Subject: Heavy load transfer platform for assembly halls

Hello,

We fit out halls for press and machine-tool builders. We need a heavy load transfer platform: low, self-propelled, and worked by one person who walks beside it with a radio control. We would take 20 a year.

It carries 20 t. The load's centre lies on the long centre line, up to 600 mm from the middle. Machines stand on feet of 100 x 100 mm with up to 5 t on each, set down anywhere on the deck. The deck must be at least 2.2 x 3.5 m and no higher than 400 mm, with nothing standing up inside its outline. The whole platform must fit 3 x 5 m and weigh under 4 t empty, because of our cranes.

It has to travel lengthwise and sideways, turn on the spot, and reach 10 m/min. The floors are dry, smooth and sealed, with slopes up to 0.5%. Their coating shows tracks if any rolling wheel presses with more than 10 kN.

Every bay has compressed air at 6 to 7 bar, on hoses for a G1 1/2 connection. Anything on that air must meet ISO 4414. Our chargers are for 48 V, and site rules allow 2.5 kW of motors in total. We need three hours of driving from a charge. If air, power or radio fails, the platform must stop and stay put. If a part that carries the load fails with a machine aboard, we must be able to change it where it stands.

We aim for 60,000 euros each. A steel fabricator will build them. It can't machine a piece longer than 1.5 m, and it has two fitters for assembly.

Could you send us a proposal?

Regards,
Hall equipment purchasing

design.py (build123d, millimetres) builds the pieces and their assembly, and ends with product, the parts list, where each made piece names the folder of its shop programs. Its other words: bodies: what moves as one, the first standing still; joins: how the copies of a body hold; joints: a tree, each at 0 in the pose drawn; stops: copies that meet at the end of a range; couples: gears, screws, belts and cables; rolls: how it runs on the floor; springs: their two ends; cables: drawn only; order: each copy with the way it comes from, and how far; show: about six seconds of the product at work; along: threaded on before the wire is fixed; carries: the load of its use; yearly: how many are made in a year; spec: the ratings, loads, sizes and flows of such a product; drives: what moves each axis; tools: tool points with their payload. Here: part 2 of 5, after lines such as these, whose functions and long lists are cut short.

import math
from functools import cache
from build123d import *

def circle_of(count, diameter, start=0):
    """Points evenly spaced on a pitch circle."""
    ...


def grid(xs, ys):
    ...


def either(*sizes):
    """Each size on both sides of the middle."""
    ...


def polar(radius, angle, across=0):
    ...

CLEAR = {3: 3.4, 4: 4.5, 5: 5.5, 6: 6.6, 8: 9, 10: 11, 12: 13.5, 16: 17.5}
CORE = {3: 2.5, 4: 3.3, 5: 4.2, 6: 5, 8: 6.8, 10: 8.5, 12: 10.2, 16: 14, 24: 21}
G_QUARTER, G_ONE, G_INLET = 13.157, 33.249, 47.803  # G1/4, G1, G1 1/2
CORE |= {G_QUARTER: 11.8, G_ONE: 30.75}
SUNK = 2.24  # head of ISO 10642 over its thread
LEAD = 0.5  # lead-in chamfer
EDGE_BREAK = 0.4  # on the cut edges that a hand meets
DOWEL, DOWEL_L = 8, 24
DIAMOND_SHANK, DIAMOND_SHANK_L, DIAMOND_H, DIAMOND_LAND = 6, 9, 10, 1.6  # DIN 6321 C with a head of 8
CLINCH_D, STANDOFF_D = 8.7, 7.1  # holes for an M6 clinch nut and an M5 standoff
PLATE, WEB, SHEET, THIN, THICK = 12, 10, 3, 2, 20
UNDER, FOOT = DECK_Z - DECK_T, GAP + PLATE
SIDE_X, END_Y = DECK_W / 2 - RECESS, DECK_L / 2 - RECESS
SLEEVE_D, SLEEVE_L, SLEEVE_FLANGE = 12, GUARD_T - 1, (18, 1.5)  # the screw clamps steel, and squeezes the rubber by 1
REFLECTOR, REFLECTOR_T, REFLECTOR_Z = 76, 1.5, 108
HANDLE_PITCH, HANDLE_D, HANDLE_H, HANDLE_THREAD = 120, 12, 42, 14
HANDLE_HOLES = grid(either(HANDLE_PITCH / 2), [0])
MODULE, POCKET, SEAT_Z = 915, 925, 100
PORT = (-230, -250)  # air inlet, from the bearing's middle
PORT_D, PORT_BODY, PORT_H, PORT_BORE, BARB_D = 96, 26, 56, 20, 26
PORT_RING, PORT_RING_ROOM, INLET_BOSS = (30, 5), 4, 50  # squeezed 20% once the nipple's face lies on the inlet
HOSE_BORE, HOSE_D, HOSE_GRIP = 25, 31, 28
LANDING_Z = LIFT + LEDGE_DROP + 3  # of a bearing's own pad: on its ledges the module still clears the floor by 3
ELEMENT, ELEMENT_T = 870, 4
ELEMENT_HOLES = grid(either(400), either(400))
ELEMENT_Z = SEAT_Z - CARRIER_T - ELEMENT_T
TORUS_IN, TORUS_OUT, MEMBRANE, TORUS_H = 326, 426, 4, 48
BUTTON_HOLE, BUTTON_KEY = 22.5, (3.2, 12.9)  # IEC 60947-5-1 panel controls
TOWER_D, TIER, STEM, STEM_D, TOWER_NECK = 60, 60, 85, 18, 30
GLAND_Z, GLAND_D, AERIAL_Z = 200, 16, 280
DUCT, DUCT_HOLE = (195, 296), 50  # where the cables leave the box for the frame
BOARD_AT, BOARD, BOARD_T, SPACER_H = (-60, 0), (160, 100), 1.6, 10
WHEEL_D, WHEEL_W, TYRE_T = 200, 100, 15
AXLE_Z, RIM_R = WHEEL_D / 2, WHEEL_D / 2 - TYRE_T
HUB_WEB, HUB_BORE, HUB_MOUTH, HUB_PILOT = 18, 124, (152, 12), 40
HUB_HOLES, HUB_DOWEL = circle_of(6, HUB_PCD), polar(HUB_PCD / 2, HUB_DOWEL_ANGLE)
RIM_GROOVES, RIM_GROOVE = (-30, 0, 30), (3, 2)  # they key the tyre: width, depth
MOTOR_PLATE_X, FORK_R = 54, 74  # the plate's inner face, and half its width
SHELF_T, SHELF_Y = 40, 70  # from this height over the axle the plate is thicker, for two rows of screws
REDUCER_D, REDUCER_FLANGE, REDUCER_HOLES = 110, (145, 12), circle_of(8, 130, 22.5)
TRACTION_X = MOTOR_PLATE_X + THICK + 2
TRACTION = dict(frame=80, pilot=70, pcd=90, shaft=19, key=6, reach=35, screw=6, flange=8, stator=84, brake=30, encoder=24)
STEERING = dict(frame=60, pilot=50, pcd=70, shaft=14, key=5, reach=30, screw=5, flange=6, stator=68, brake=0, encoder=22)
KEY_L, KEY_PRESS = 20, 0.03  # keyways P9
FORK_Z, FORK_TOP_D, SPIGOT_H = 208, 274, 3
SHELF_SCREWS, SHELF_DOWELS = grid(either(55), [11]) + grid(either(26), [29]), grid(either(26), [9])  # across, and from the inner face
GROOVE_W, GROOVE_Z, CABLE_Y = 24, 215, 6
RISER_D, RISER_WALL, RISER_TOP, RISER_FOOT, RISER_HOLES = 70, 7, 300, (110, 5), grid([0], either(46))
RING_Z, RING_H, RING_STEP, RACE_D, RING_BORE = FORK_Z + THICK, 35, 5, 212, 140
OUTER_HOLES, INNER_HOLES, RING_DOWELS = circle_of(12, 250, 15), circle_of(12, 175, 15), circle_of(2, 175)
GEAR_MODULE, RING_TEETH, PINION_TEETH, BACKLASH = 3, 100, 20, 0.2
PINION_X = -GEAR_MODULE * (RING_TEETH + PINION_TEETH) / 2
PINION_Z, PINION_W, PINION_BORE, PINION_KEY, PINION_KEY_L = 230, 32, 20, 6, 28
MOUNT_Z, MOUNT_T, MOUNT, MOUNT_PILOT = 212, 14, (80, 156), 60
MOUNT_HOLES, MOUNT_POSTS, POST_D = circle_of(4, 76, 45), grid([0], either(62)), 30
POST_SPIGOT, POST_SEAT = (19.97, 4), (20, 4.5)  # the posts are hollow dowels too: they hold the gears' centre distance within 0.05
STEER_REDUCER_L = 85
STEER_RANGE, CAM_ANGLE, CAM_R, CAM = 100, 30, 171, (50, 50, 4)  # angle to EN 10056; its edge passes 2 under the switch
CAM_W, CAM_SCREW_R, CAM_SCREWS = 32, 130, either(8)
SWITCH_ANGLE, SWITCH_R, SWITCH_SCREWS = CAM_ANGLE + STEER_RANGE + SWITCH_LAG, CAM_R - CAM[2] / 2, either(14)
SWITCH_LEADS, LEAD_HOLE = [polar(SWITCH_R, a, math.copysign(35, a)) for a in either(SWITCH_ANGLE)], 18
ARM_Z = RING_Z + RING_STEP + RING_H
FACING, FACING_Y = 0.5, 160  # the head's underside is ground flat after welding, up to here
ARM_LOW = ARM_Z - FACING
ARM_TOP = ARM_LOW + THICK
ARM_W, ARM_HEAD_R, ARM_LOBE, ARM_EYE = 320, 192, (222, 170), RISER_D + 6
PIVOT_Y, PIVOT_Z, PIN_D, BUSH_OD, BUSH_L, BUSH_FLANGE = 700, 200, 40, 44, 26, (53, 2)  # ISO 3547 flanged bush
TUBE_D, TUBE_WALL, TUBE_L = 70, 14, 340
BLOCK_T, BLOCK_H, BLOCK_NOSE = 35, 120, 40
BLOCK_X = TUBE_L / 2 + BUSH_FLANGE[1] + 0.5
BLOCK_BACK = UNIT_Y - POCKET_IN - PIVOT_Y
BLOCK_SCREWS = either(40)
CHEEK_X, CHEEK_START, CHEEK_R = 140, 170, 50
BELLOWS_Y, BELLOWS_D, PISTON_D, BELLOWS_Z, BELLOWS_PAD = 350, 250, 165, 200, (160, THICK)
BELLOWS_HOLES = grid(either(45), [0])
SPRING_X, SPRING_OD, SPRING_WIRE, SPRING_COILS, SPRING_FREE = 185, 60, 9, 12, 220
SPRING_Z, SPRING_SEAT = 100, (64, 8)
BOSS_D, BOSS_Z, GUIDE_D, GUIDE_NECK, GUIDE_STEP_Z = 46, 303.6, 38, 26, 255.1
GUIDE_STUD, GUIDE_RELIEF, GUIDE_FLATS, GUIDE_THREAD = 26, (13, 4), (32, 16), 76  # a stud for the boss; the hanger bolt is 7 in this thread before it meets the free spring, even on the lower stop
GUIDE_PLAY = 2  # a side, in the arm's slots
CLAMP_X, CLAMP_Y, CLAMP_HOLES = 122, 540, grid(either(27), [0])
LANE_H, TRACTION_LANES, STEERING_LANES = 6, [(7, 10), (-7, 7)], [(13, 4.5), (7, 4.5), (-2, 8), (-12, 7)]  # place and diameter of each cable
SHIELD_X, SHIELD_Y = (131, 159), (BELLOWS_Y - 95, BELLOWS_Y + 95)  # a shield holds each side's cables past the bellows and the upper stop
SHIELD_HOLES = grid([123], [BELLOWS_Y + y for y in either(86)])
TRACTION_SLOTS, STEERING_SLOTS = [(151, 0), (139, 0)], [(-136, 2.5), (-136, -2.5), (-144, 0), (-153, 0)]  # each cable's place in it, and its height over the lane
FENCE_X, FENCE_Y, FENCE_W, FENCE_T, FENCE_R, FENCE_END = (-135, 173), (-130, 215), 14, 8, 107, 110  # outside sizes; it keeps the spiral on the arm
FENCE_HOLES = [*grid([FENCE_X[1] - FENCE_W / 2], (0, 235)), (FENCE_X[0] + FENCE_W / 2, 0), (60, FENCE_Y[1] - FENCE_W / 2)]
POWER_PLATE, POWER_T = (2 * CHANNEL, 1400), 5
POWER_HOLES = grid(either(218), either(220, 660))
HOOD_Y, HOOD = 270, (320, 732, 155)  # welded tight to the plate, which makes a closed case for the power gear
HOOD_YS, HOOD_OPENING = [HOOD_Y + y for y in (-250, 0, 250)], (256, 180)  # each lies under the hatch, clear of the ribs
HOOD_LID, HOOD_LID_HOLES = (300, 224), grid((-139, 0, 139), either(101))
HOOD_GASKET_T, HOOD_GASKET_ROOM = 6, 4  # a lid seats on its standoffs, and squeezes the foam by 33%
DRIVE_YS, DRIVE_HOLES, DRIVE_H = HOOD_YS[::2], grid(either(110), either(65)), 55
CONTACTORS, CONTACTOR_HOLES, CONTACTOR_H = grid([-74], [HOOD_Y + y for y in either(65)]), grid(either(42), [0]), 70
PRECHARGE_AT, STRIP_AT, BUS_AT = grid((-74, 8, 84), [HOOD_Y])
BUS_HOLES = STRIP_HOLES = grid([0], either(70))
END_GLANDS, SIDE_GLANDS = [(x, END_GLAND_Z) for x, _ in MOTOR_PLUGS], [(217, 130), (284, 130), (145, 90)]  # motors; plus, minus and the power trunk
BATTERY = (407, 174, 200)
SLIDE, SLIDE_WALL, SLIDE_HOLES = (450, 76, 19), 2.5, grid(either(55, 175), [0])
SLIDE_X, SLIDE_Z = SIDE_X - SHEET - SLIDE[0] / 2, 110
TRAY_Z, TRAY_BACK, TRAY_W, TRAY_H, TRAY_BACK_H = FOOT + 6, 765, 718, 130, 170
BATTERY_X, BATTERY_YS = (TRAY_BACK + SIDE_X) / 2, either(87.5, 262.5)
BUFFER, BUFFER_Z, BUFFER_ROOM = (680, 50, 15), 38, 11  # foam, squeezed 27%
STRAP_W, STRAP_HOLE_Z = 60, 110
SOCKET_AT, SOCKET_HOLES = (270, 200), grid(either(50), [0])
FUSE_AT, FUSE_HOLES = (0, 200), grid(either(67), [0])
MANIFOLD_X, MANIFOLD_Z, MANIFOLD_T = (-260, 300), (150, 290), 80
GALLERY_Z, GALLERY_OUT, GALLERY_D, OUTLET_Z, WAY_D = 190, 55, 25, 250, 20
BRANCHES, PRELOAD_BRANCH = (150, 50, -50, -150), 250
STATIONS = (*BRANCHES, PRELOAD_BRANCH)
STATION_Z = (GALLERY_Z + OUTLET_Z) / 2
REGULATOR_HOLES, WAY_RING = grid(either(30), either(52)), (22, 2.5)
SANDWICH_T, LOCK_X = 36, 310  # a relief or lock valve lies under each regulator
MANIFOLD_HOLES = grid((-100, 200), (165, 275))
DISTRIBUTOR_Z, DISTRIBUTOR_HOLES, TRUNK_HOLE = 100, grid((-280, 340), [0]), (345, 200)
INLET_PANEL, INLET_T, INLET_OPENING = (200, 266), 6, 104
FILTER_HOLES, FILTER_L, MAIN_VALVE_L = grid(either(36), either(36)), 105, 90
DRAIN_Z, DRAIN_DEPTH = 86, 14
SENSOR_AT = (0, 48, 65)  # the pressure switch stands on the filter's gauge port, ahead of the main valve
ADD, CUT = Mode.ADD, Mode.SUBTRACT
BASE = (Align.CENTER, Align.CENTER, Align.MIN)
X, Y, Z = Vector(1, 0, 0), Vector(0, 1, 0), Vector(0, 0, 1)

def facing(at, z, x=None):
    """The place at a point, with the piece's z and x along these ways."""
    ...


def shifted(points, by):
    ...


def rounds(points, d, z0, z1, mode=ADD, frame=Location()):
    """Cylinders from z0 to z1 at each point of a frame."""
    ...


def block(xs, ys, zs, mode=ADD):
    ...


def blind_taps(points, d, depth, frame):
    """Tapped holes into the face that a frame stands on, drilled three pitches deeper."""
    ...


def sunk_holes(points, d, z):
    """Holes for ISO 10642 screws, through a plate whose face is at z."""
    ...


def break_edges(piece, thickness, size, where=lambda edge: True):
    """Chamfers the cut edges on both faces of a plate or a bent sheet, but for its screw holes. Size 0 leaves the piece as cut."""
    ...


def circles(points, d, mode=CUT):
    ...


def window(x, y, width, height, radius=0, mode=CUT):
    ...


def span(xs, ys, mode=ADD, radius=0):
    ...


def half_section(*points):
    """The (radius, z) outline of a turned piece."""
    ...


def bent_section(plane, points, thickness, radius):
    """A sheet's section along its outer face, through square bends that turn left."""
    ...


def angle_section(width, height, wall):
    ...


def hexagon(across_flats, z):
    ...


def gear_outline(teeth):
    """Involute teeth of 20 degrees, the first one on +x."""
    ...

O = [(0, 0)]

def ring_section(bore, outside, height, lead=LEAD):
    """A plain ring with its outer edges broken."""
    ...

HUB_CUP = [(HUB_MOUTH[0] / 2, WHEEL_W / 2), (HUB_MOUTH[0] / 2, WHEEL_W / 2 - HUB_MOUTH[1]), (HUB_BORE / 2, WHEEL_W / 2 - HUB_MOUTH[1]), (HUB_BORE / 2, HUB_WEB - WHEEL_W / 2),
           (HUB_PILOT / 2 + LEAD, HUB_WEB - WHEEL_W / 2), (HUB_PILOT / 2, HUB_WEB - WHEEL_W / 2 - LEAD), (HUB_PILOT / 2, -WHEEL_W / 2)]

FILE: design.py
def rim_groove(z):
    width, depth = RIM_GROOVE
    return half_section((RIM_R - depth, z - width / 2), (RIM_R, z - width / 2), (RIM_R, z + width / 2), (RIM_R - depth, z + width / 2))


@cache
def make_wheel_hub():
    with BuildPart() as hub:
        revolve(half_section((RIM_R, -WHEEL_W / 2), (RIM_R, WHEEL_W / 2), *HUB_CUP), Axis.Z)
        for z in RIM_GROOVES:
            revolve(rim_groove(z), Axis.Z, mode=CUT)
        rounds(HUB_HOLES, CLEAR[8], -WHEEL_W / 2, 0, CUT)
        rounds([HUB_DOWEL], DIAMOND_SHANK, -WHEEL_W / 2, 0, CUT)
    return hub.part


@cache
def make_tyre():  # polyurethane of 92 Shore A
    w, r = WHEEL_W / 2, WHEEL_D / 2
    with BuildPart() as tyre:
        revolve(half_section((RIM_R, -w), (r, 3 - w), (r, w - 3), (RIM_R, w)), Axis.Z)
        fillet(tyre.edges().filter_by(GeomType.CIRCLE).group_by(SortBy.RADIUS)[-1], 4)
        for z in RIM_GROOVES:
            revolve(rim_groove(z), Axis.Z)
    return tyre.part


FORK_H, SHELF_THREAD = FORK_Z - AXLE_Z, 24


@cache
def make_motor_plate():  # 8.5 kN on the wheel and 4 kN across it pull each outer screw with 23 kN
    top = facing((0, FORK_H, 0), Y, -X)
    with BuildPart() as plate:
        block(either(FORK_R), (-FORK_R, FORK_H), (0, SHELF_T))
        block(either(FORK_R), (-FORK_R, SHELF_Y), (THICK, SHELF_T), CUT)
        rounds(O, REDUCER_D, 0, THICK, CUT)
        rounds(REDUCER_HOLES, CLEAR[6], 0, THICK, CUT)
        blind_taps(SHELF_SCREWS, 12, SHELF_THREAD, top)
        rounds(SHELF_DOWELS, DOWEL, -DOWEL_L / 2 - 2, 0, CUT, top)
    return plate.part


FORK_SCREWS, FORK_DOWELS = ([(MOTOR_PLATE_X + x, y) for y, x in points] for points in (SHELF_SCREWS, SHELF_DOWELS))
CAM_HOLES = [polar(CAM_SCREW_R, a, s) for a in either(CAM_ANGLE) for s in CAM_SCREWS]
RING_PILOT = RACE_D - 0.06
FORK_BORE = (20, 13)  # counterbore for M12: diameter, depth


@cache
def make_fork_top():
    top = THICK + SPIGOT_H
    with BuildPart() as plate:
        rounds(O, FORK_TOP_D, 0, THICK)
        rounds(O, RING_PILOT, 0, top)  # pilot of the slewing ring
        with BuildSketch(Plane.XY.offset(GROOVE_Z - FORK_Z)):  # the motor's cables pass under the ring
            SlotCenterPoint((FORK_TOP_D / 4, 0), (-GROOVE_W / 2, 0), GROOVE_W)
        extrude(amount=top, mode=CUT)
        rounds(FORK_SCREWS, CLEAR[12], 0, top, CUT)
        rounds(FORK_SCREWS, FORK_BORE[0], top - FORK_BORE[1], top, CUT)
        for points, d in ((FORK_DOWELS[:1], DOWEL), (FORK_DOWELS[1:], DIAMOND_SHANK), (OUTER_HOLES, 10), (CAM_HOLES, 6), (RISER_HOLES, 5)):
            rounds(points, d, 0, top, CUT)
    return plate.part


RISER_Z = RING_Z + SPIGOT_H


@cache
def make_cable_riser():  # turns with the fork and grips the traction cables where their spiral begins
    height, lane = RISER_TOP - RISER_Z, ARM_TOP + LANE_H - RISER_Z
    with BuildPart() as riser:
        rounds(O, RISER_FOOT[0], 0, RISER_FOOT[1])
        rounds(O, RISER_D, 0, height)
        rounds(O, RISER_D - 2 * RISER_WALL, 0, height, CUT)
        rounds(RISER_HOLES, CLEAR[5], 0, RISER_FOOT[1], CUT)
        with BuildSketch(Plane.YZ):
            for y, (_, d) in zip(either(CABLE_Y), TRACTION_LANES):
                circles([(y, lane)], d, ADD)
                window(y, height, d - 0.6, 2 * (height - lane), mode=ADD)
        extrude(amount=RISER_D, mode=CUT)
    return riser.part


@cache
def make_stop_block():  # trips a limit switch just past the end of the steering range
    with BuildPart() as cam:
        extrude(angle_section(*CAM), CAM_W / 2, both=True)
        rounds(grid([CAM_R - CAM_SCREW_R], CAM_SCREWS), CLEAR[6], -CAM[2], 0, CUT, facing((0, 0, 0), -Y, X))
    return cam.part


# ---------------------------------------------------------------- Steering and preload arm
KEYWAY_TO = PINION_BORE / 2 + 2.8  # DIN 6885


@cache
def make_pinion():
    with BuildPart() as pinion:
        extrude(gear_outline(PINION_TEETH), PINION_W, dir=Z)
        rounds(O, PINION_BORE, 0, PINION_W, CUT)
        block((0, KEYWAY_TO), either(PINION_KEY / 2), (0, PINION_W), CUT)
    return pinion.part


MOUNT_BORE = (11, 6.5)  # counterbore for M6


@cache
def make_steering_mount():
    with BuildPart() as mount:
        with BuildSketch():
            RectangleRounded(*MOUNT, 30)
            circles(O, MOUNT_PILOT)
            circles(MOUNT_POSTS, CLEAR[12])
            circles(MOUNT_HOLES, CLEAR[6])
        extrude(amount=MOUNT_T)
        rounds(MOUNT_HOLES, MOUNT_BORE[0], MOUNT_T - MOUNT_BORE[1], MOUNT_T, CUT)
        rounds(MOUNT_POSTS, POST_SEAT[0], MOUNT_T - POST_SEAT[1], MOUNT_T, CUT)
    return mount.part


MOUNT_POST_H = ARM_Z - MOUNT_Z - MOUNT_T
POST_FOOT = [(POST_SPIGOT[0] / 2 - LEAD, -POST_SPIGOT[1]), (POST_SPIGOT[0] / 2, LEAD - POST_SPIGOT[1]), (POST_SPIGOT[0] / 2, 0), (POST_D / 2, 0)]
POST_HEAD = [(r, MOUNT_POST_H - z) for r, z in POST_FOOT]


@cache
def make_mount_post():
    with BuildPart() as post:
        revolve(half_section((CLEAR[12] / 2, POST_FOOT[0][1]), *POST_FOOT, *POST_HEAD[::-1], (CLEAR[12] / 2, POST_HEAD[0][1])), Axis.Z)
    return post.part


@cache
def make_pinion_guard():  # shut in by posts, mount and arm; it stands 3 off the teeth of both gears
    with BuildPart() as guard:
        with BuildSketch():
            span((-46, MOUNT[0] / 2), either(MOUNT[1] / 2 + 2), radius=12)
            circles(O, GEAR_MODULE * (PINION_TEETH + 2) + 6)
            circles([(-PINION_X, 0)], GEAR_MODULE * (RING_TEETH + 2) + 6)
            circles(MOUNT_POSTS, POST_D + 0.6)
        extrude(amount=MOUNT_POST_H - 0.6)
    return guard.part


SWITCH_HOLES, SWITCH_THREAD = [polar(SWITCH_R, a, s) for a in either(SWITCH_ANGLE) for s in SWITCH_SCREWS], 10
ARM_POSTS = shifted(MOUNT_POSTS, (PINION_X, 0))
CLAMP_TAPS = [p for x in either(CLAMP_X) for p in shifted(CLAMP_HOLES, (x, CLAMP_Y))] + [(side * x, y) for side in (-1, 1) for x, y in SHIELD_HOLES]


def arm_outline():
    with BuildSketch() as outline:
        Circle(ARM_HEAD_R)
        span((-ARM_LOBE[0], 0), either(ARM_LOBE[1] / 2), radius=30)
        span(either(ARM_W / 2), (0, PIVOT_Y + 35), radius=10)
        span((0, FENCE_X[1]), (0, BELLOWS_Y))
        window(0, BELLOWS_Y, 2 * SPRING_X + SPRING_OD + 4, 110, 30, ADD)
        circles(O, ARM_EYE)
        circles([(0, BELLOWS_Y)], BELLOWS_D + 16)
        circles([(0, PIVOT_Y - 100)], 130)
        circles([(PINION_X, 0)], 34)
        with Locations(*grid(either(SPRING_X), [BELLOWS_Y - 1])):
            SlotOverall(GUIDE_NECK + 2 * GUIDE_PLAY + 12, GUIDE_NECK + 2 * GUIDE_PLAY, rotation=90, mode=CUT)
    return outline.sketch


def reamed_seat(d, depth):
    """What reamer and drill take out, from z = 0 upward."""
    r = d / 2 - 0.1
    with BuildPart() as seat:
        revolve(half_section((0, 0), (d / 2, 0), (d / 2, depth), (r, depth), (r, depth + LEAD), (0, depth + LEAD + 0.6 * r)), Axis.Z)
    return seat.part


@cache
def make_arm_plate():
    seat = reamed_seat(POST_SEAT[0], FACING + POST_SEAT[1])
    with BuildPart() as plate:
        extrude(arm_outline(), THICK)
        block(either(ARM_LOBE[0]), (-ARM_HEAD_R, FACING_Y), (0, FACING), CUT)
        for points, d in ((SWITCH_LEADS, LEAD_HOLE), (RING_DOWELS[:1], DOWEL), (RING_DOWELS[1:], DIAMOND_SHANK), (ARM_POSTS, 12)):
            rounds(points, d, 0, THICK, CUT)
        with Locations(*ARM_POSTS):
            add(seat, mode=CUT)
        sunk_holes(INNER_HOLES, 10, THICK)
        blind_taps([(x, -y) for x, y in SWITCH_HOLES], 4, SWITCH_THREAD, facing((0, 0, FACING), -Z, X))
        blind_taps(CLAMP_TAPS + FENCE_HOLES, 5, 11, Pos(0, 0, THICK))
    return plate.part


@cache
def make_arm_cheek(edge=EDGE_BREAK):
    low = PIVOT_Z - CHEEK_R
    with BuildPart() as cheek:
        with BuildSketch():
            Polygon((CHEEK_START, ARM_LOW), (CHEEK_START, ARM_LOW - 20), (BELLOWS_Y - 80, low), (PIVOT_Y, low), (PIVOT_Y, PIVOT_Z), (PIVOT_Y + CHEEK_R, PIVOT_Z), (PIVOT_Y + 25, ARM_LOW), align=None)
            circles([(PIVOT_Y, PIVOT_Z)], 2 * CHEEK_R, ADD)
            circles([(PIVOT_Y, PIVOT_Z)], TUBE_D + 0.4)
        extrude(amount=PLATE, dir=Z)
        break_edges(cheek, PLATE, edge)
    return cheek.part


@cache
def make_bellows_seat():
    with BuildPart() as seat:
        with BuildSketch():
            Rectangle(2 * CHEEK_X, PISTON_D + 15)
            circles(O, 30)
            circles(BELLOWS_HOLES, CLEAR[8])
        extrude(amount=THICK)
    return seat.part


BUSH_SEAT = [(BUSH_OD / 2 + LEAD, TUBE_L / 2), (BUSH_OD / 2, TUBE_L / 2 - LEAD), (BUSH_OD / 2, TUBE_L / 2 - BUSH_L), (TUBE_D / 2 - TUBE_WALL, TUBE_L / 2 - BUSH_L)]


@cache
def make_pivot_tube():
    end = [(TUBE_D / 2, TUBE_L / 2), *BUSH_SEAT]
    with BuildPart() as tube:
        revolve(half_section(*end, *[(r, -z) for r, z in end[::-1]]), Axis.Z)
    return tube.part


PIN_L, PIN_FIT = 2 * (BLOCK_X + BLOCK_T), PIN_D - 0.05


@cache
def make_pivot_pin():
    with BuildPart() as pin:
        Cylinder(PIN_FIT / 2, PIN_L)
        chamfer(pin.edges().filter_by(GeomType.CIRCLE), 1)
    return pin.part


@cache
def make_pivot_block():
    with BuildPart() as lug:
        with BuildSketch():
            span((-BLOCK_NOSE, BLOCK_BACK), either(BLOCK_H / 2))
            circles(O, PIN_D)
        extrude(amount=BLOCK_T)
        blind_taps(grid(BLOCK_SCREWS, [0]), 16, 29, facing((BLOCK_BACK, 0, BLOCK_T / 2), X, Y))
        rounds(O, 10, -BLOCK_H / 2, 0, CUT, facing((0, -BLOCK_H / 2, BLOCK_T / 2), -Y))
    return lug.part


GUIDE_L, GUIDE_STEP = BOSS_Z - SPRING_Z, GUIDE_STEP_Z - SPRING_Z
GUIDE_END = GUIDE_L + GUIDE_STUD
GUIDE_TOP = [(6.5, GUIDE_END), (8, GUIDE_END - 1.5), (8, GUIDE_L), (GUIDE_NECK / 2 - LEAD, GUIDE_L), (GUIDE_NECK / 2, GUIDE_L - LEAD), (GUIDE_NECK / 2, GUIDE_STEP), (GUIDE_D / 2, GUIDE_STEP)]


@cache
def make_spring_guide():  # set into its boss with high-strength thread locker; its shoulder ends the arm's travel downward, and the hanger bolt winds the spring up and down on it
    (root, width), (across, height) = GUIDE_RELIEF, GUIDE_FLATS
    with BuildPart() as guide:
        revolve(half_section((0, 0), (GUIDE_D / 2, 0), *GUIDE_TOP[::-1], (0, GUIDE_END)), Axis.Z)
        revolve(half_section((root / 2, GUIDE_L), (GUIDE_D, GUIDE_L), (GUIDE_D, GUIDE_L + width), (root / 2, GUIDE_L + width)), Axis.Z, mode=CUT)
        blind_taps(O, 16, GUIDE_THREAD, facing((0, 0, 0), -Z))
        for side in (-1, 1):
            block((side * across / 2, side * GUIDE_D), either(GUIDE_D), (0, height), CUT)
    return guide.part


@cache
def make_spring_seat():
    with BuildPart() as seat:
        with BuildSketch():
            Circle(SPRING_SEAT[0] / 2)
            circles(O, CLEAR[16])
        extrude(amount=SPRING_SEAT[1])
    return seat.part


SPRING_FITTED = ARM_LOW - SPRING_Z


@cache
def make_return_spring():
    with BuildPart() as spring:
        rounds(O, SPRING_OD, 0, SPRING_FITTED)
        rounds(O, SPRING_OD - 2 * SPRING_WIRE, 0, SPRING_FITTED, CUT)
    return spring.part


CLAMP_H = 16


def cable_comb(lanes):
    """A bridge with a slot for each cable, 0.3 narrower than it."""
    with BuildPart() as clamp:
        with BuildSketch(Plane.XZ):
            span(either(34), (0, CLAMP_H))
            for x, d in lanes:
                circles([(x, LANE_H)], d - 0.3)
                window(x, 0, d - 0.3, 2 * LANE_H)
        extrude(amount=9, both=True)
        rounds(CLAMP_HOLES, CLEAR[5], 0, CLAMP_H, CUT)
    return clamp.part


@cache
def make_traction_clamp():
    return cable_comb(TRACTION_LANES)


@cache
def make_steering_clamp():
    return cable_comb(STEERING_LANES)


def cable_shield(side, slots, lanes):
    """A long bridge that grips the cables and roofs them, 3 inside the hanger boss; its lugs lie before and behind the bellows."""
    with BuildPart() as shield:
        block([side * x for x in SHIELD_X], SHIELD_Y, (0, CLAMP_H))
        for x, y in SHIELD_HOLES:
            block((side * x, side * SHIELD_X[0]), (y - 7, y + 7), (0, CLAMP_H))
            rounds([(side * x, y)], 14, 0, CLAMP_H)
            rounds([(side * x, y)], CLEAR[5], 0, CLAMP_H, CUT)
        with BuildSketch(Plane.XZ.offset(-SHIELD_Y[0])):
            for (x, up), (_, d) in zip(slots, lanes):
                circles([(x, LANE_H + up)], d - 0.3, ADD)
                window(x, 0, d - 0.3, 2 * (LANE_H + up), mode=ADD)
        extrude(amount=SHIELD_Y[1] - SHIELD_Y[0], dir=Y, mode=CUT)
    return shield.part


@cache
def make_traction_shield():
    return cable_shield(1, TRACTION_SLOTS, TRACTION_LANES)


@cache
def make_steering_shield():
    return cable_shield(-1, STEERING_SLOTS, STEERING_LANES)


@cache
def make_cable_fence():  # runs round the spiral and on to the traction shield
    (left, right), (near, far) = FENCE_X, FENCE_Y
    with BuildPart() as fence:
        extrude(bent_section(Plane.XY, [(FENCE_END, far), (left, far), (left, near), (right, near), (right, SHIELD_Y[0] - 1)], FENCE_W, FENCE_R), FENCE_T, dir=Z)
        rounds(FENCE_HOLES, CLEAR[5], 0, FENCE_T, CUT)
    return fence.part


# ---------------------------------------------------------------- Battery, power plate and manifold
TRAY_BACK_HOLES = shifted(shifted(SOCKET_HOLES, SOCKET_AT) + shifted(FUSE_HOLES, FUSE_AT), (0, -TRAY_Z))
TRAY_SIDES = [facing((0, side * TRAY_W / 2, 0), Y * side, X * -side) for side in (-1, 1)]
TRAY_SIDE_HOLES = [(BATTERY_X, STRAP_HOLE_Z), *shifted(SLIDE_HOLES, (SLIDE_X, SLIDE_Z - TRAY_Z))]


@cache
def make_battery_tray():
    w, flat = TRAY_W / 2, 2 * SHEET
    with BuildPart() as tray:
        extrude(bent_section(Plane.YZ.offset(TRAY_BACK + flat), [(-w, TRAY_H), (-w, 0), (w, 0), (w, TRAY_H)], SHEET, SHEET), SIDE_X - TRAY_BACK - 2 * flat, dir=X)
        extrude(bent_section(Plane.XZ, [(TRAY_BACK, TRAY_BACK_H), (TRAY_BACK, 0), (SIDE_X, 0), (SIDE_X, TRAY_H)], SHEET, SHEET), w - flat - 4, both=True)
        rounds(TRAY_BACK_HOLES, CLINCH_D, 0, SHEET, CUT, facing((TRAY_BACK, 0, 0), X, Y))
        rounds(TRAY_SIDE_HOLES, CLINCH_D, -w, w, CUT, facing((0, 0, 0), -Y, X))
    return tray.part


@cache
def make_battery_strap():
    w, top = TRAY_W / 2 + SHEET, 2 * SHEET + BATTERY[2] + BUFFER_ROOM
    with BuildPart() as strap:
        extrude(bent_section(Plane.YZ, [(w, STRAP_HOLE_Z - 15), (w, top), (-w, top), (-w, STRAP_HOLE_Z - 15)], SHEET, SHEET), STRAP_W / 2, both=True)
        rounds([(0, STRAP_HOLE_Z)], CLEAR[6], -w, w, CUT, facing((0, 0, 0), -Y, X))
    return strap.part


@cache
def make_battery_buffer():
    with BuildPart() as buffer:
        Box(*BUFFER, align=BASE)
    return buffer.part


LINK_PITCH = 2 * abs(BATTERY_YS[0])


@cache
def make_battery_link():
    with BuildPart() as link:
        with BuildSketch():
            SlotCenterToCenter(LINK_PITCH, 26, rotation=90)
            circles(grid([0], either(LINK_PITCH / 2)), CLEAR[8])
        extrude(amount=SHEET)
    return link.part


POWER_TAPS = ([p for y in DRIVE_YS for p in shifted(DRIVE_HOLES, (0, y))] + [p for at in (*CONTACTORS, PRECHARGE_AT) for p in shifted(CONTACTOR_HOLES, at)]
              + shifted(BUS_HOLES, BUS_AT) + shifted(STRIP_HOLES, STRIP_AT))


@cache
def make_power_plate(edge=EDGE_BREAK):  # also the belly cover and the drives' heat sink
    with BuildPart() as plate:
        with BuildSketch():
            RectangleRounded(*POWER_PLATE, 10)
            circles(POWER_HOLES, CLEAR[8])
            circles(POWER_TAPS, 5)
        extrude(amount=POWER_T)
        break_edges(plate, POWER_T, edge)
    return plate.part


HOOD_X, HOOD_TOP = HOOD[0] / 2, HOOD[2]
HOOD_SIDE = facing((HOOD_X, 0, 0), X, Y)
HOOD_STANDOFFS = [p for y in HOOD_YS for p in shifted(HOOD_LID_HOLES, (0, y))]


@cache
def make_power_hood():
    with BuildPart() as hood:
        extrude(bent_section(Plane.XZ.offset(-HOOD_Y), [(HOOD_X, 0), (HOOD_X, HOOD_TOP), (-HOOD_X, HOOD_TOP), (-HOOD_X, 0)], THIN, THIN), HOOD[1] / 2, both=True)
        with BuildSketch(Plane.XY.offset(HOOD_TOP - THIN)):
            for y in HOOD_YS:
                window(0, y, *HOOD_OPENING, 8, ADD)
            circles(HOOD_STANDOFFS, STANDOFF_D, ADD)
        extrude(amount=THIN, mode=CUT)
        rounds(SIDE_GLANDS, GLAND_D + 0.2, -THIN, 0, CUT, HOOD_SIDE)
    return hood.part


@cache
def make_hood_end():
    with BuildPart() as end:
        with BuildSketch() as outline:
            span(either(HOOD_X - THIN), (0, HOOD_TOP - THIN))
            fillet(outline.vertices().group_by(Axis.Y)[-1], THIN + LEAD)
            circles(END_GLANDS, GLAND_D + 0.2)
        extrude(amount=THIN)
    return end.part


@cache
def make_hood_lid():
    with BuildPart() as lid:
        with BuildSketch():
            RectangleRounded(*HOOD_LID, 10)
            circles(HOOD_LID_HOLES, CLEAR[5])
        extrude(amount=SHEET)
    return lid.part


@cache
def make_hood_gasket():  # closed-cell NBR
    with BuildPart() as gasket:
        with BuildSketch():
            RectangleRounded(*HOOD_LID, 10)
            RectangleRounded(*HOOD_OPENING, 8, mode=CUT)
            circles(HOOD_LID_HOLES, STANDOFF_D + 1)
        extrude(amount=HOOD_GASKET_T)
    return gasket.part


WAYS = grid(STATIONS, (GALLERY_Z, OUTLET_Z))
WAY_RECESS = (WAY_RING[0] + 2 * WAY_RING[1], 2)
REGULATOR_TAPS = [p for x in STATIONS for p in shifted(REGULATOR_HOLES, (x, STATION_Z))]
REGULATOR_THREAD = 16
PIPE_DEPTH = {G_ONE: 22, G_QUARTER: 12}


@cache
def make_manifold():  # a gallery feeds five regulators, whose outlets go through to the back
    back, front = facing((0, 0, 0), -Z, -X), Pos(0, 0, MANIFOLD_T)
    with BuildPart() as manifold:
        block(MANIFOLD_X, MANIFOLD_Z, (0, MANIFOLD_T))
        for x, way in zip(MANIFOLD_X, (-X, X)):
            end = facing((x, GALLERY_Z, GALLERY_OUT), way)
            rounds(O, GALLERY_D, MANIFOLD_X[0] - MANIFOLD_X[1], 0, CUT, end)
            blind_taps(O, G_ONE, PIPE_DEPTH[G_ONE], end)
        rounds(grid(STATIONS, [GALLERY_Z]), WAY_D, GALLERY_OUT, MANIFOLD_T, CUT)
        rounds(grid(BRANCHES, [OUTLET_Z]), WAY_D, 0, MANIFOLD_T, CUT)
        rounds([(PRELOAD_BRANCH, OUTLET_Z)], CORE[G_QUARTER], 0, MANIFOLD_T, CUT)
        rounds(WAYS, WAY_RECESS[0], -WAY_RECESS[1], 0, CUT, front)
        rounds(MANIFOLD_HOLES, CLEAR[8], 0, MANIFOLD_T, CUT)
        blind_taps(REGULATOR_TAPS, 6, REGULATOR_THREAD, front)
        blind_taps([(-x, OUTLET_Z) for x in BRANCHES], G_ONE, PIPE_DEPTH[G_ONE], back)
        blind_taps([(-PRELOAD_BRANCH, OUTLET_Z)], G_QUARTER, PIPE_DEPTH[G_QUARTER], back)
    return manifold.part


# ---------------------------------------------------------------- Bought: fasteners
HEADS = {"ISO4762": {3: (5.5, 3), 4: (7, 4), 5: (8.5, 5), 6: (10, 6), 8: (13, 8), 10: (16, 10), 12: (18, 12)},
         "ISO7380": {4: (7.6, 2.2), 5: (9.5, 2.75), 6: (10.5, 3.3), 8: (14, 4.4)},
         "ISO4017": {8: (13, 5.3), 10: (16, 6.4), 16: (24, 10)}}

@cache
def make_screw(standard, d, length):
    with BuildPart() as screw:
        rounds(O, d, -length, 0)
        if standard == "ISO4017":
            extrude(hexagon(HEADS[standard][d][0], 0), HEADS[standard][d][1])
            return screw.part
        head, top = HEADS.get(standard, {}).get(d, (SUNK * d, 0))
        if standard == "ISO4762":
            rounds(O, head, 0, top)
        elif standard == "ISO7380":
            revolve(half_section((0, 0), (head / 2, 0), (head / 2, 0.15 * top), (0.43 * head, 0.5 * top), (0.22 * head, top), (0, top)), Axis.Z)
        elif standard == "ISO10642":
            revolve(half_section((0, 0), (head / 2, 0), (0, -head / 2)), Axis.Z)
        extrude(hexagon(d * {"ISO4762": 0.8, "ISO4026": 0.5}.get(standard, 0.6), top), -0.4 * d, mode=CUT)
    return screw.part


@cache
def make_nut(d, across_flats, height):
    with BuildPart() as nut:
        extrude(hexagon(across_flats, 0), height)
        rounds(O, d, 0, height, CUT)
    return nut.part


@cache
def make_sleeve(bore, outside, length):
    """A washer, a standoff or, without a bore, a pin."""
    with BuildPart() as sleeve:
        rounds(O, outside, 0, length)
        if bore:
            rounds(O, bore, 0, length, CUT)
    return sleeve.part


@cache
def make_diamond_pin():  # the shank points to -z; the head bears along y only, so its hole may stray along x
    r, slope = (DOWEL - 0.01) / 2, math.tan(math.radians(30))
    y = math.sqrt(r ** 2 - (DIAMOND_LAND / 2) ** 2) + DIAMOND_LAND / 2 / slope
    x = y * slope
    with BuildPart() as pin:
        with BuildSketch():
            Circle(r)
            Polygon((x, 0), (0, y), (-x, 0), (0, -y), align=None, mode=Mode.INTERSECT)
        extrude(amount=DIAMOND_H)
        rounds(O, DIAMOND_SHANK + 0.015, -DIAMOND_SHANK_L, 0)
        ends = pin.edges().filter_by(GeomType.CIRCLE).group_by(Axis.Z)
        chamfer(ends[0] + ends[-1], LEAD)
    return pin.part


@cache
def make_flanged_spacer(bore, outside, length):
    with BuildPart() as spacer:
        rounds(O, outside, -length, 0)
        rounds(O, SLEEVE_FLANGE[0], 0, SLEEVE_FLANGE[1])
        rounds(O, bore, -length, SLEEVE_FLANGE[1], CUT)
    return spacer.part


@cache
def make_bow_handle():
    x, z = HANDLE_PITCH / 2, HANDLE_H - HANDLE_D / 2
    with BuildPart() as handle:
        with BuildLine(Plane.XZ):
            FilletPolyline((-x, 0), (-x, z), (x, z), (x, 0), radius=15)
        with BuildSketch():
            circles(HANDLE_HOLES[:1], HANDLE_D, ADD)
        sweep()
        rounds(HANDLE_HOLES, 6, 0, HANDLE_THREAD, CUT)
    return handle.part


@cache
def make_clinch_nut():
    with BuildPart() as nut:
        rounds(O, 11, 0, 4)
        rounds(O, CLINCH_D, -0.9, 0)
        rounds(O, 6, -0.9, 4, CUT)
    return nut.part


@cache
def make_pole_screw():
    with BuildPart() as screw:
        rounds(O, 8, -16, 0)
        rounds(O, 20, 0, 3)
        extrude(hexagon(17, 3), 6)
    return screw.part


@cache
def make_o_ring(bore, cord):
    with BuildPart() as ring:
        Torus((bore + cord) / 2, cord / 2)
    return ring.part


def key_outline(width, x, length=KEY_L):
    with BuildSketch(Plane.YZ.offset(x)) as outline:
        SlotOverall(length, width, rotation=90)
    return outline.sketch


@cache
def make_key(width, length=KEY_L):  # DIN 6885 A
    with BuildPart() as key:
        extrude(key_outline(width, 0, length), width, dir=X)
    return key.part


def key_floor(shaft, width):
    return shaft / 2 + 0.4 * width - width


@cache
def make_grommet(wall):
    r = DUCT_HOLE / 2
    with BuildPart() as grommet:
        revolve(half_section((r - 4, -2), (r + 2, -2), (r + 2, 0), (r, 0), (r, wall), (r + 4, wall), (r + 4, wall + 3), (r - 4, wall + 3)), Axis.Z)
    return grommet.part


@cache
def make_board_spacer():
    with BuildPart() as spacer:
        extrude(hexagon(5.5, 0), SPACER_H)
        rounds(O, 3, -6, 0)
        rounds(O, 3, SPACER_H - 7, SPACER_H, CUT)
    return spacer.part


@cache
def make_reflector():
    with BuildPart() as reflector:
        with BuildSketch():
            RectangleRounded(REFLECTOR, REFLECTOR, 4)
        extrude(amount=REFLECTOR_T)
    return reflector.part


# ---------------------------------------------------------------- Bought: air bearing and bellows
@cache
def make_air_bearing_back():  # backing sheet with the landing pad, and an inlet boss that ends flush with the carrier
    with BuildPart() as back:
        with BuildSketch(Plane.XY.offset(ELEMENT_Z)):
            RectangleRounded(ELEMENT, ELEMENT, 20)
            circles(ELEMENT_HOLES, CLEAR[8])
        extrude(amount=ELEMENT_T)
        rounds([PORT], INLET_BOSS, ELEMENT_Z, SEAT_Z)
        rounds([PORT], PORT_BORE, ELEMENT_Z, SEAT_Z, CUT)
        revolve(half_section((0, LANDING_Z), (130, LANDING_Z), (150, ELEMENT_Z), (142, ELEMENT_Z), (124, LANDING_Z + 6), (0, LANDING_Z + 6)), Axis.Z)
    return back.part


@cache
def make_air_bearing_root():  # the membrane where it is bonded to the back; a bleed hole feeds the plenum
    a, b, low = TORUS_IN, TORUS_OUT, LANDING_Z + 5
    with BuildPart() as root:
        revolve(half_section((a - MEMBRANE, low), (a, low), (a, ELEMENT_Z - 2), (b, ELEMENT_Z - 2), (b, low), (b + MEMBRANE, low), (b + MEMBRANE, ELEMENT_Z), (a - MEMBRANE, ELEMENT_Z)), Axis.Z)
        rounds([PORT], PORT_BORE, ELEMENT_Z - 2, ELEMENT_Z, CUT)
        rounds([(0, ELEMENT_Z - 14)], 16, a - 2 * MEMBRANE, a + 1, CUT, facing((0, 0, 0), X, Y))
    return root.part


@cache
def make_air_bearing_cushion():  # the lobe that swells down to the floor
    a, b = TORUS_IN + 0.2, TORUS_OUT - 0.2
    with BuildPart() as cushion:
        revolve(bent_section(Plane.XZ, [(a, TORUS_H), (a, 0), (b, 0), (b, TORUS_H)], MEMBRANE, 28), Axis.Z)
    return cushion.part


BELLOWS_H = UNDER - BELLOWS_PAD[1] - BELLOWS_Z


@cache
def make_bellows():  # rolling lobe, with its top plate and stud
    r, mouth, low = BELLOWS_D / 2, PISTON_D / 2 + 6, 34
    with BuildPart() as bellows:
        with BuildSketch(Plane.XZ) as section:
            span((0, r), (low, BELLOWS_H))
            fillet(section.vertices().group_by(Axis.X)[-1], 24)
            span((-r, r - 6), (low + 6, BELLOWS_H - 8), CUT, 18)
            span((0, mouth), (low, low + 6), CUT)
        revolve(axis=Axis.Z)
        rounds(O, 16, BELLOWS_H, BELLOWS_H + 17)
    return bellows.part


@cache
def make_bellows_piston():
    with BuildPart() as piston:
        rounds(O, PISTON_D, 0, 68)
        fillet(piston.edges().sort_by(Axis.Z)[-1], 12)
        rounds(O, PISTON_D - 14, 18, 68, CUT)
        rounds(BELLOWS_HOLES, 8, 0, 12, CUT)
        rounds(O, G_QUARTER, 0, 18, CUT)
    return piston.part


# ---------------------------------------------------------------- Bought: motors, reducers and bearings
# A servo's flange is at z = 0, its shaft points to +z and its plugs to +y.
def servo_holes(m):
    return circle_of(4, m["pcd"], 45)


def servo_outline(m, z, relieved=True):
    with BuildSketch(Plane.XY.offset(z)) as outline:
        RectangleRounded(m["frame"], m["frame"], 5)
        if relieved:
            circles(circle_of(4, m["pcd"] + 10, 45), 2 * m["screw"] + 12)
    return outline.sketch


def servo_plugs(m):
    """Tips of the power plug and the encoder plug."""
    return [Vector(8, m["frame"] / 2 + 18, 14 - m["stator"] - m["brake"]), Vector(-8, m["frame"] / 2 + 14, -m["stator"] - m["brake"] - m["encoder"] / 2)]


def servo_stator(m):
    with BuildPart() as stator:
        extrude(servo_outline(m, 0, False), -m["flange"])
        extrude(servo_outline(m, -m["flange"]), m["flange"] - m["stator"])
        rounds(O, m["pilot"] - 0.04, 0, 3)
        rounds(O, m["shaft"] + 0.1, -m["stator"], 3, CUT)
        rounds(O, m["frame"] / 2 + 1, 8 - m["stator"], -12, CUT)
        rounds(servo_holes(m), CLEAR[m["screw"]], -m["flange"], 0, CUT)
        if not m["brake"]:
            rounds(O, 18, -20, 0, ADD, facing(servo_plugs(m)[0], Y))
    return stator.part


def servo_rotor(m):
    with BuildPart() as rotor:
        rounds(O, m["shaft"], 2 - m["stator"], m["reach"])
        chamfer(rotor.edges().sort_by(Axis.Z)[-1], LEAD)
        rounds(O, m["frame"] / 2, 8.2 - m["stator"], -12.2)
        extrude(Pos(0, 0, m["reach"] - 14) * key_outline(m["key"] - KEY_PRESS, key_floor(m["shaft"], m["key"])), m["key"], dir=X, mode=CUT)
    return rotor.part


def servo_encoder(m):
    with BuildPart() as encoder:
        extrude(servo_outline(m, -m["stator"] - m["brake"]), -m["encoder"])
        rounds(O, 14, -16, 0, ADD, facing(servo_plugs(m)[1], Y))
    return encoder.part


def reducer_input(m):
    """The hub on the motor's shaft, with the first sun gear; from the motor's flange."""
    with BuildPart() as hub:
        rounds(O, m["shaft"] + 14, 6, m["reach"] + 6.1)
        rounds(O, 14, m["reach"], m["reach"] + 16)
        rounds(O, m["shaft"], 6, m["reach"], CUT)
        block((0, m["shaft"] / 2 + 0.4 * m["key"] + 0.3), either(m["key"] / 2), (6, m["reach"]), CUT)
    return hub.part


def reducer_mouth(m):
    """Pilot, tapped holes and the input hub's bearing in a reducer's motor face."""
    rounds(O, m["pilot"], 0, 4, CUT)
    rounds(O, m["shaft"] + 14.1, 0, m["reach"] + 6, CUT)
    rounds(servo_holes(m), m["screw"], 0, 15, CUT)


@cache
def make_traction_stator():
    return servo_stator(TRACTION)


@cache
def make_traction_rotor():
    return servo_rotor(TRACTION)


@cache
def make_traction_brake():
    with BuildPart() as brake:
        extrude(servo_outline(TRACTION, -TRACTION["stator"]), -TRACTION["brake"])
        rounds(O, 18, -20, 0, ADD, facing(servo_plugs(TRACTION)[0], Y))
    return brake.part


@cache
def make_traction_encoder():
    return servo_encoder(TRACTION)


@cache
def make_steering_stator():
    return servo_stator(STEERING)


@cache
def make_steering_rotor():
    return servo_rotor(STEERING)


@cache
def make_steering_encoder():
    return servo_encoder(STEERING)


REDUCER_L = TRACTION_X + WHEEL_W / 2 - HUB_WEB  # from the motor's flange to the hub's web
REDUCER_SEAT = TRACTION_X - MOTOR_PLATE_X


@cache
def make_wheel_reducer_case():
    with BuildPart() as case:
        rounds(O, REDUCER_D - 0.04, 0, REDUCER_L - 6)
        chamfer(case.edges().filter_by(GeomType.CIRCLE), 1)
        rounds(O, REDUCER_FLANGE[0], REDUCER_SEAT, REDUCER_SEAT + REDUCER_FLANGE[1])
        rounds(REDUCER_HOLES, 6, REDUCER_SEAT, REDUCER_SEAT + REDUCER_FLANGE[1], CUT)
        reducer_mouth(TRACTION)
        rounds(O, 84.1, TRACTION["reach"] + 6, REDUCER_L, CUT)
    return case.part


@cache
def make_wheel_reducer_input():
    return reducer_input(TRACTION)


@cache
def make_wheel_reducer_output():  # planet carrier and flange
    with BuildPart() as output:
        rounds(O, HUB_PILOT - 0.04, REDUCER_L, REDUCER_L + 5)
        chamfer(output.edges().sort_by(Axis.Z)[-1], LEAD)
        rounds(O, 84, TRACTION["reach"] + 6.2, REDUCER_L)
        rounds(O, 15, 0, TRACTION["reach"] + 17, CUT)
        rounds(HUB_HOLES, 8, REDUCER_L - 18, REDUCER_L, CUT)
        rounds([HUB_DOWEL], DOWEL, REDUCER_L - DOWEL_L / 2, REDUCER_L, CUT)
    return output.part


@cache
def make_steering_reducer_case():
    with BuildPart() as case:
        rounds(O, 88, 20, STEER_REDUCER_L)
        block((-50, -40), either(50), (0, STEER_REDUCER_L), CUT)
        block((40, 50), either(50), (0, STEER_REDUCER_L), CUT)
        extrude(servo_outline(STEERING | dict(frame=64), 0, False), 20)
        rounds(O, MOUNT_PILOT - 0.04, STEER_REDUCER_L, STEER_REDUCER_L + 3)
        reducer_mouth(STEERING)
        rounds(O, 56.1, STEERING["reach"] + 6, STEER_REDUCER_L - 12, CUT)
        rounds(O, 28.1, STEERING["reach"], STEER_REDUCER_L + 3, CUT)
        rounds(MOUNT_HOLES, 6, STEER_REDUCER_L - 15, STEER_REDUCER_L, CUT)
    return case.part


@cache
def make_steering_reducer_input():
    return reducer_input(STEERING)


PINION_SEAT = STEER_REDUCER_L + PINION_Z - MOUNT_Z
STEER_SHAFT_END = PINION_SEAT + PINION_W - 0.5


@cache
def make_steering_reducer_output():
    with BuildPart() as output:
        rounds(O, PINION_BORE - 0.02, PINION_SEAT, STEER_SHAFT_END)
        chamfer(output.edges().sort_by(Axis.Z)[-1], LEAD)
        rounds(O, 28, STEER_REDUCER_L - 13, PINION_SEAT)
        rounds(O, 56, STEERING["reach"] + 6.2, STEER_REDUCER_L - 12.2)
        rounds(O, 15, 0, STEERING["reach"] + 17, CUT)
        rounds(O, 6, STEER_SHAFT_END - 17, STEER_SHAFT_END, CUT)
        extrude(Pos(0, 0, PINION_SEAT + PINION_W / 2) * key_outline(PINION_KEY - KEY_PRESS, key_floor(PINION_BORE, PINION_KEY), PINION_KEY_L), PINION_KEY, dir=X, mode=CUT)
    return output.part


BALL_Z = (RING_H + RING_STEP) / 2


@cache
def make_slewing_gear_ring():
    with BuildPart() as ring:
        extrude(Rot(0, 0, 180 / RING_TEETH) * gear_outline(RING_TEETH), RING_H, dir=Z)
        rounds(O, RACE_D, 0, RING_H, CUT)
        with Locations((0, 0, BALL_Z)):
            Torus(RACE_D / 2, 7.05, mode=CUT)
        rounds(OUTER_HOLES, CLEAR[10], 0, RING_H, CUT)
        rounds(OUTER_HOLES, 18, RING_H - 11, RING_H, CUT)
    return ring.part


@cache
def make_slewing_inner_ring():
    top = RING_STEP + RING_H
    with BuildPart() as ring:
        revolve(ring_section(RING_BORE, RACE_D - 0.1, RING_H).moved(Pos(0, 0, RING_STEP)), Axis.Z)
        with Locations((0, 0, BALL_Z)):
            Torus(RACE_D / 2, 7)
        rounds(INNER_HOLES, 10, top - 25, top, CUT)
        rounds(RING_DOWELS, DOWEL, top - DOWEL_L / 2, top, CUT)
    return ring.part


@cache
def make_pivot_bush():
    with BuildPart() as bush:
        rounds(O, BUSH_OD + 0.04, BUSH_FLANGE[1] - BUSH_L, 0)
        chamfer(bush.edges().sort_by(Axis.Z)[0], LEAD)
        rounds(O, BUSH_FLANGE[0], 0, BUSH_FLANGE[1])
        rounds(O, PIN_D + 0.04, -BUSH_L, BUSH_L, CUT)
    return bush.part


SWITCH_H = 12


@cache
def make_limit_switch():
    with BuildPart() as switch:
        block(either(12), either(20), (0, SWITCH_H))
        rounds(grid([0], SWITCH_SCREWS), CLEAR[4], 0, SWITCH_H, CUT)
        rounds(grid([0], SWITCH_SCREWS), 8, SWITCH_H - 4.5, SWITCH_H, CUT)
    return switch.part


# ---------------------------------------------------------------- Bought: air
TAIL_L, FITTING_L, REGULATOR_H, PLUG_OUT = 50, 24, 70, 95


@cache
def make_hose_tail():
    with BuildPart() as tail:
        rounds(O, G_ONE, -18, 0)
        extrude(hexagon(39, 0), 10)
        revolve(half_section((0, 10), *[p for z in range(10, TAIL_L, 10) for p in ((13.4, z), (12.2, z + 10))], (0, TAIL_L)), Axis.Z)
        rounds(O, 21, -18, TAIL_L, CUT)
    return tail.part


@cache
def make_hose_end():  # the length of a hose that lies on a barb, from the barb's tip
    with BuildPart() as end:
        rounds(O, HOSE_D, -HOSE_GRIP, 0)
        rounds(O, HOSE_BORE, -HOSE_GRIP, 0, CUT)
    return end.part


@cache
def make_hose_clip():
    band = (-HOSE_GRIP / 2 - 6, -HOSE_GRIP / 2 + 6)
    with BuildPart() as clip:
        rounds(O, HOSE_D + 1.2, *band)
        block((HOSE_D / 2, HOSE_D / 2 + 9), either(10), band)
        rounds(O, HOSE_D - 0.6, *band, CUT)
    return clip.part


@cache
def make_gallery_plug():
    with BuildPart() as plug:
        rounds(O, G_ONE, -16, 0)
        rounds(O, 39, 0, 5)
        extrude(hexagon(17, 5), -11, mode=CUT)
    return plug.part


@cache
def make_push_in_fitting():
    with BuildPart() as fitting:
        rounds(O, G_QUARTER, -9, 0)
        extrude(hexagon(17, 0), 8)
        rounds(O, 15, 8, FITTING_L)
        rounds(O, 6, -9, FITTING_L, CUT)
    return fitting.part


Y_TUBES = grid(either(8), either(8))


@cache
def make_y_fitting():
    with BuildPart() as fitting:
        rounds(O, G_QUARTER, -9, 0)
        extrude(hexagon(17, 0), 8)
        with BuildSketch(Plane.XY.offset(8)):
            RectangleRounded(31, 31, 7.5)
        extrude(amount=FITTING_L)
        rounds(O, 22, 11, 20, CUT)
        rounds(O, 6, -9, 11, CUT)
        rounds(Y_TUBES, 6, 12, FITTING_L + 8, CUT)
    return fitting.part


REGULATOR_FLANGE, GAUGE_AT = 12, (0, 28)


@cache
def make_regulator():  # with its pilot stage, pressure sensor and plug
    with BuildPart() as regulator:
        block(either(40), either(62), (0, REGULATOR_FLANGE))
        block(either(40), either(44), (0, REGULATOR_H))
        fillet(regulator.edges().filter_by(Axis.Z).filter_by(lambda e: abs(e.center().Y) > 60), 6)
        block(either(30), (-44, -4), (REGULATOR_H, PLUG_OUT + 20))
        rounds(O, 15, 0, 22, ADD, facing((0, -44, PLUG_OUT), -Y))
        rounds(REGULATOR_HOLES, CLEAR[6], 0, REGULATOR_FLANGE, CUT)
        rounds(grid([0], either(OUTLET_Z - STATION_Z)), WAY_D, 0, 30, CUT)
        rounds([GAUGE_AT], G_QUARTER, REGULATOR_H - 14, REGULATOR_H, CUT)
    return regulator.part


def sandwich_plate():
    """The regulator's footprint and its two ways, with recesses for their O-rings."""
    ways = grid([0], either(OUTLET_Z - STATION_Z))
    with BuildSketch() as outline:
        RectangleRounded(80, 124, 6)
        circles(REGULATOR_HOLES, CLEAR[6])
        circles(ways, WAY_D)
    extrude(outline.sketch, SANDWICH_T)
    rounds(ways, WAY_RECESS[0], SANDWICH_T - WAY_RECESS[1], SANDWICH_T, CUT)


@cache
def make_relief_valve():  # it blows off the outlet way through the silencer on top
    with BuildPart() as valve:
        sandwich_plate()
        rounds(O, 32, 0, 18, ADD, facing((0, 62, SANDWICH_T / 2), Y))
    return valve.part


LOCK_COIL_Y = (10, 50)


@cache
def make_lock_valve():  # a poppet in the outlet way, with its coil at the side
    with BuildPart() as valve:
        sandwich_plate()
        block((40, LOCK_X - PRELOAD_BRANCH + 22), LOCK_COIL_Y, (2, SANDWICH_T - 2))
    return valve.part


@cache
def make_gauge(thread=G_QUARTER, depth=11, across_flats=16):
    with BuildPart() as gauge:
        rounds(O, thread, -depth, 0)
        extrude(hexagon(across_flats, 0), 10)
        rounds(O, 50, 10, 38)
        rounds(O, 45, 36, 38, CUT)
        block(either(1), (-5, 19), (36, 37))
    return gauge.part


SENSOR_H, SENSOR_PLUG, BULKHEAD_L = 56, (20, 0, 47), 26


@cache
def make_pressure_switch():  # its plug is angled, and turns to any side
    with BuildPart() as switch:
        rounds(O, G_QUARTER, -10, 0)
        extrude(hexagon(27, 0), 12)
        rounds(O, 30, 12, SENSOR_H - 18)
        rounds(O, 18, 12, SENSOR_H)
        rounds(O, 15, -SENSOR_PLUG[0], 0, ADD, facing(SENSOR_PLUG, X))
    return switch.part


INLET_PORTS = (-215, -250)  # for the pressure switch and the main valve
DISTRIBUTOR_PORTS, DISTRIBUTOR_H = (*STATIONS, LOCK_X, *INLET_PORTS), 46


@cache
def make_distributor():
    ends = [x for x, _ in DISTRIBUTOR_HOLES]
    with BuildPart() as box:
        block((ends[0] - 10, ends[1] + 10), either(16), (0, 8))
        block((ends[0] + 12, ends[1] - 12), either(16), (0, 24))
        rounds(grid(DISTRIBUTOR_PORTS, [0]) + [(STATIONS[-1] - 45, 0)], 15, 24, DISTRIBUTOR_H)
        rounds(DISTRIBUTOR_HOLES, CLEAR[5], 0, 8, CUT)
    return box.part


# The inlet train runs along z, which points away from the inlet panel: into the frame for the filter and the main valve, outward for the cock and the coupling.
@cache
def make_air_filter():  # the elbow at the bowl's foot takes the drain tube
    foot = GALLERY_Z - 48 - DRAIN_Z
    with BuildPart() as head:
        block(either(48), either(48), (0, FILTER_L))
        revolve(facing((0, -48, FILTER_L / 2), -Y) * half_section((0, 0), (42, 0), (42, foot - 22), (30, foot - 6), (8, foot - 6), (8, foot + 6), (0, foot + 6)), Axis((0, 0, FILTER_L / 2), Y))
        rounds(O, G_INLET, 0, 22, CUT)
        rounds(O, G_INLET, FILTER_L - 22, FILTER_L, CUT)
        rounds(O, 36, 0, FILTER_L, CUT)
        rounds(FILTER_HOLES, 8, 0, 14, CUT)
        rounds(O, G_QUARTER, -12, 0, CUT, facing(SENSOR_AT, Y))
        rounds(O, 4, -SENSOR_AT[1], 0, CUT, facing(SENSOR_AT, Y))
    return head.part


COIL_TOP = 105


@cache
def make_main_valve():  # with its coil and exhaust silencer
    with BuildPart() as valve:
        block(either(42), either(42), (0, MAIN_VALVE_L))
        rounds(O, G_INLET, -18, 0)
        block(either(22), (42, COIL_TOP), (22, MAIN_VALVE_L - 22))
        rounds(O, 40, 0, 62, ADD, facing((0, -42, MAIN_VALVE_L / 2), -Y))
        rounds(O, G_ONE, MAIN_VALVE_L - 22, MAIN_VALVE_L, CUT)
        rounds(O, 30, -18, MAIN_VALVE_L, CUT)
    return valve.part


COCK_L, COCK_STEM, COCK_BALL, COCK_BORE = 97, 58, 32, 38


@cache
def make_air_cock():  # its male end passes the panel and screws into the filter
    with BuildPart() as cock:
        rounds(O, G_INLET, -INLET_T - 18, 0)
        extrude(hexagon(55, 0), COCK_L)
        with Locations((0, 0, COCK_L / 2)):
            Sphere(COCK_BALL + 5)
        rounds([(0, COCK_L / 2)], 26, 0, COCK_STEM, ADD, facing((0, 0, 0), Y, -X))
        rounds([(0, COCK_L / 2)], 12.1, 30, COCK_STEM, CUT, facing((0, 0, 0), Y, -X))
        rounds(O, COCK_BORE, -INLET_T - 18, COCK_L, CUT)
        with Locations((0, 0, COCK_L / 2)):
            Sphere(COCK_BALL + 0.05, mode=CUT)
        rounds(O, G_INLET, COCK_L - 20, COCK_L, CUT)
    return cock.part


@cache
def make_air_cock_lever():  # with its stem and ball
    with BuildPart() as lever:
        with Locations((0, 0, COCK_L / 2)):
            Sphere(COCK_BALL)
        rounds(O, COCK_BORE, 0, COCK_L, CUT)
        rounds([(0, COCK_L / 2)], 12, 30, COCK_STEM + 4, ADD, facing((0, 0, 0), Y, -X))
        block(either(12), (COCK_STEM, COCK_STEM + 5), (COCK_L / 2 - 14, COCK_L / 2 + 110))
    return lever.part


COUPLING_L = 60


@cache
def make_hose_coupling():  # the hose's socket shuts off and vents at the first collar, and only then lets go of the second
    collars = [(23, 12), (23, 26), (21, 28), (21, 32), (23, 34), (23, 40), (21, 42), (21, 46), (23, 48), (23, COUPLING_L - 3), (21, COUPLING_L)]
    with BuildPart() as coupling:
        rounds(O, G_INLET, -17, 0)
        extrude(hexagon(55, 0), 12)
        revolve(half_section((0, 12), *collars, (0, COUPLING_L)), Axis.Z)
        rounds(O, 35, -17, COUPLING_L, CUT)
    return coupling.part


# ---------------------------------------------------------------- Bought: electrics
@cache
def make_tower_stem():
    with BuildPart() as stem:
        rounds(O, STEM_D, -16, STEM)
        revolve(half_section((0, 0), (22, 0), (22, 6), (13, 22), (0, 22)), Axis.Z)
        rounds(O, 10, -16, STEM, CUT)
    return stem.part


@cache
def make_tower_base():
    with BuildPart() as base:
        revolve(half_section((0, 0), (14, 0), (TOWER_D / 2, TOWER_NECK - 12), (TOWER_D / 2, TOWER_NECK), (0, TOWER_NECK)), Axis.Z)
    return base.part


@cache
def make_tower_lens():
    with BuildPart() as lens:
        revolve(ring_section(TOWER_D - 6, TOWER_D, TIER, 1.5), Axis.Z)
        rounds(O, TOWER_D - 6, 0, 3)
    return lens.part


@cache
def make_tower_cap():
    with BuildPart() as cap:
        rounds(O, TOWER_D, 0, 10)
        fillet(cap.edges().sort_by(Axis.Z)[-1], 6)
    return cap.part


@cache
def make_panel_part(thread, depth, head, height, bore=0):
    """A lamp, gland, aerial, socket or switch head that a nut holds in a panel at z = 0."""
    with BuildPart() as part:
        rounds(O, head, 0, height)
        fillet(part.edges().sort_by(Axis.Z)[-1], min(height / 2, 3))
        rounds(O, thread, -depth, 0)
        if bore:
            rounds(O, bore, -depth, height, CUT)
    return part.part


BUTTON_D, BUTTON_DEPTH, COLLAR_H, CONTACTS_L, STOP_TRAVEL = 22, 16, 10, 36, 5


@cache
def make_switch_collar(head):  # the contact block plugs into its square socket
    with BuildPart() as collar:
        add(make_panel_part(BUTTON_D, BUTTON_DEPTH, head, COLLAR_H, 12))
        block(either(7), either(7), (-BUTTON_DEPTH, 4 - BUTTON_DEPTH), CUT)
        block(either(BUTTON_KEY[0] / 2 - 0.2), (10, BUTTON_KEY[1] - 0.4), (0.5 - SHEET, 0))
    return collar.part


@cache
def make_stop_head():
    with BuildPart() as head:
        revolve(half_section((0, -6), (5.95, -6), (5.95, COLLAR_H + STOP_TRAVEL), (20, COLLAR_H + STOP_TRAVEL), (20, 28), (14, 34), (0, 36)), Axis.Z)
    return head.part


@cache
def make_reset_head():
    with BuildPart() as head:
        rounds(O, 11.9, -6, COLLAR_H + STOP_TRAVEL)
        rounds(O, 22, COLLAR_H + STOP_TRAVEL, COLLAR_H + STOP_TRAVEL + 4)
    return head.part


@cache
def make_switch_knob(width, height):  # a key or a handle on its spindle
    with BuildPart() as knob:
        rounds(O, 11.9, -6, COLLAR_H)
        rounds(O, 20, COLLAR_H, COLLAR_H + 4)
        block(either(height / 7), either(width / 2), (COLLAR_H + 4, COLLAR_H + height))
    return knob.part
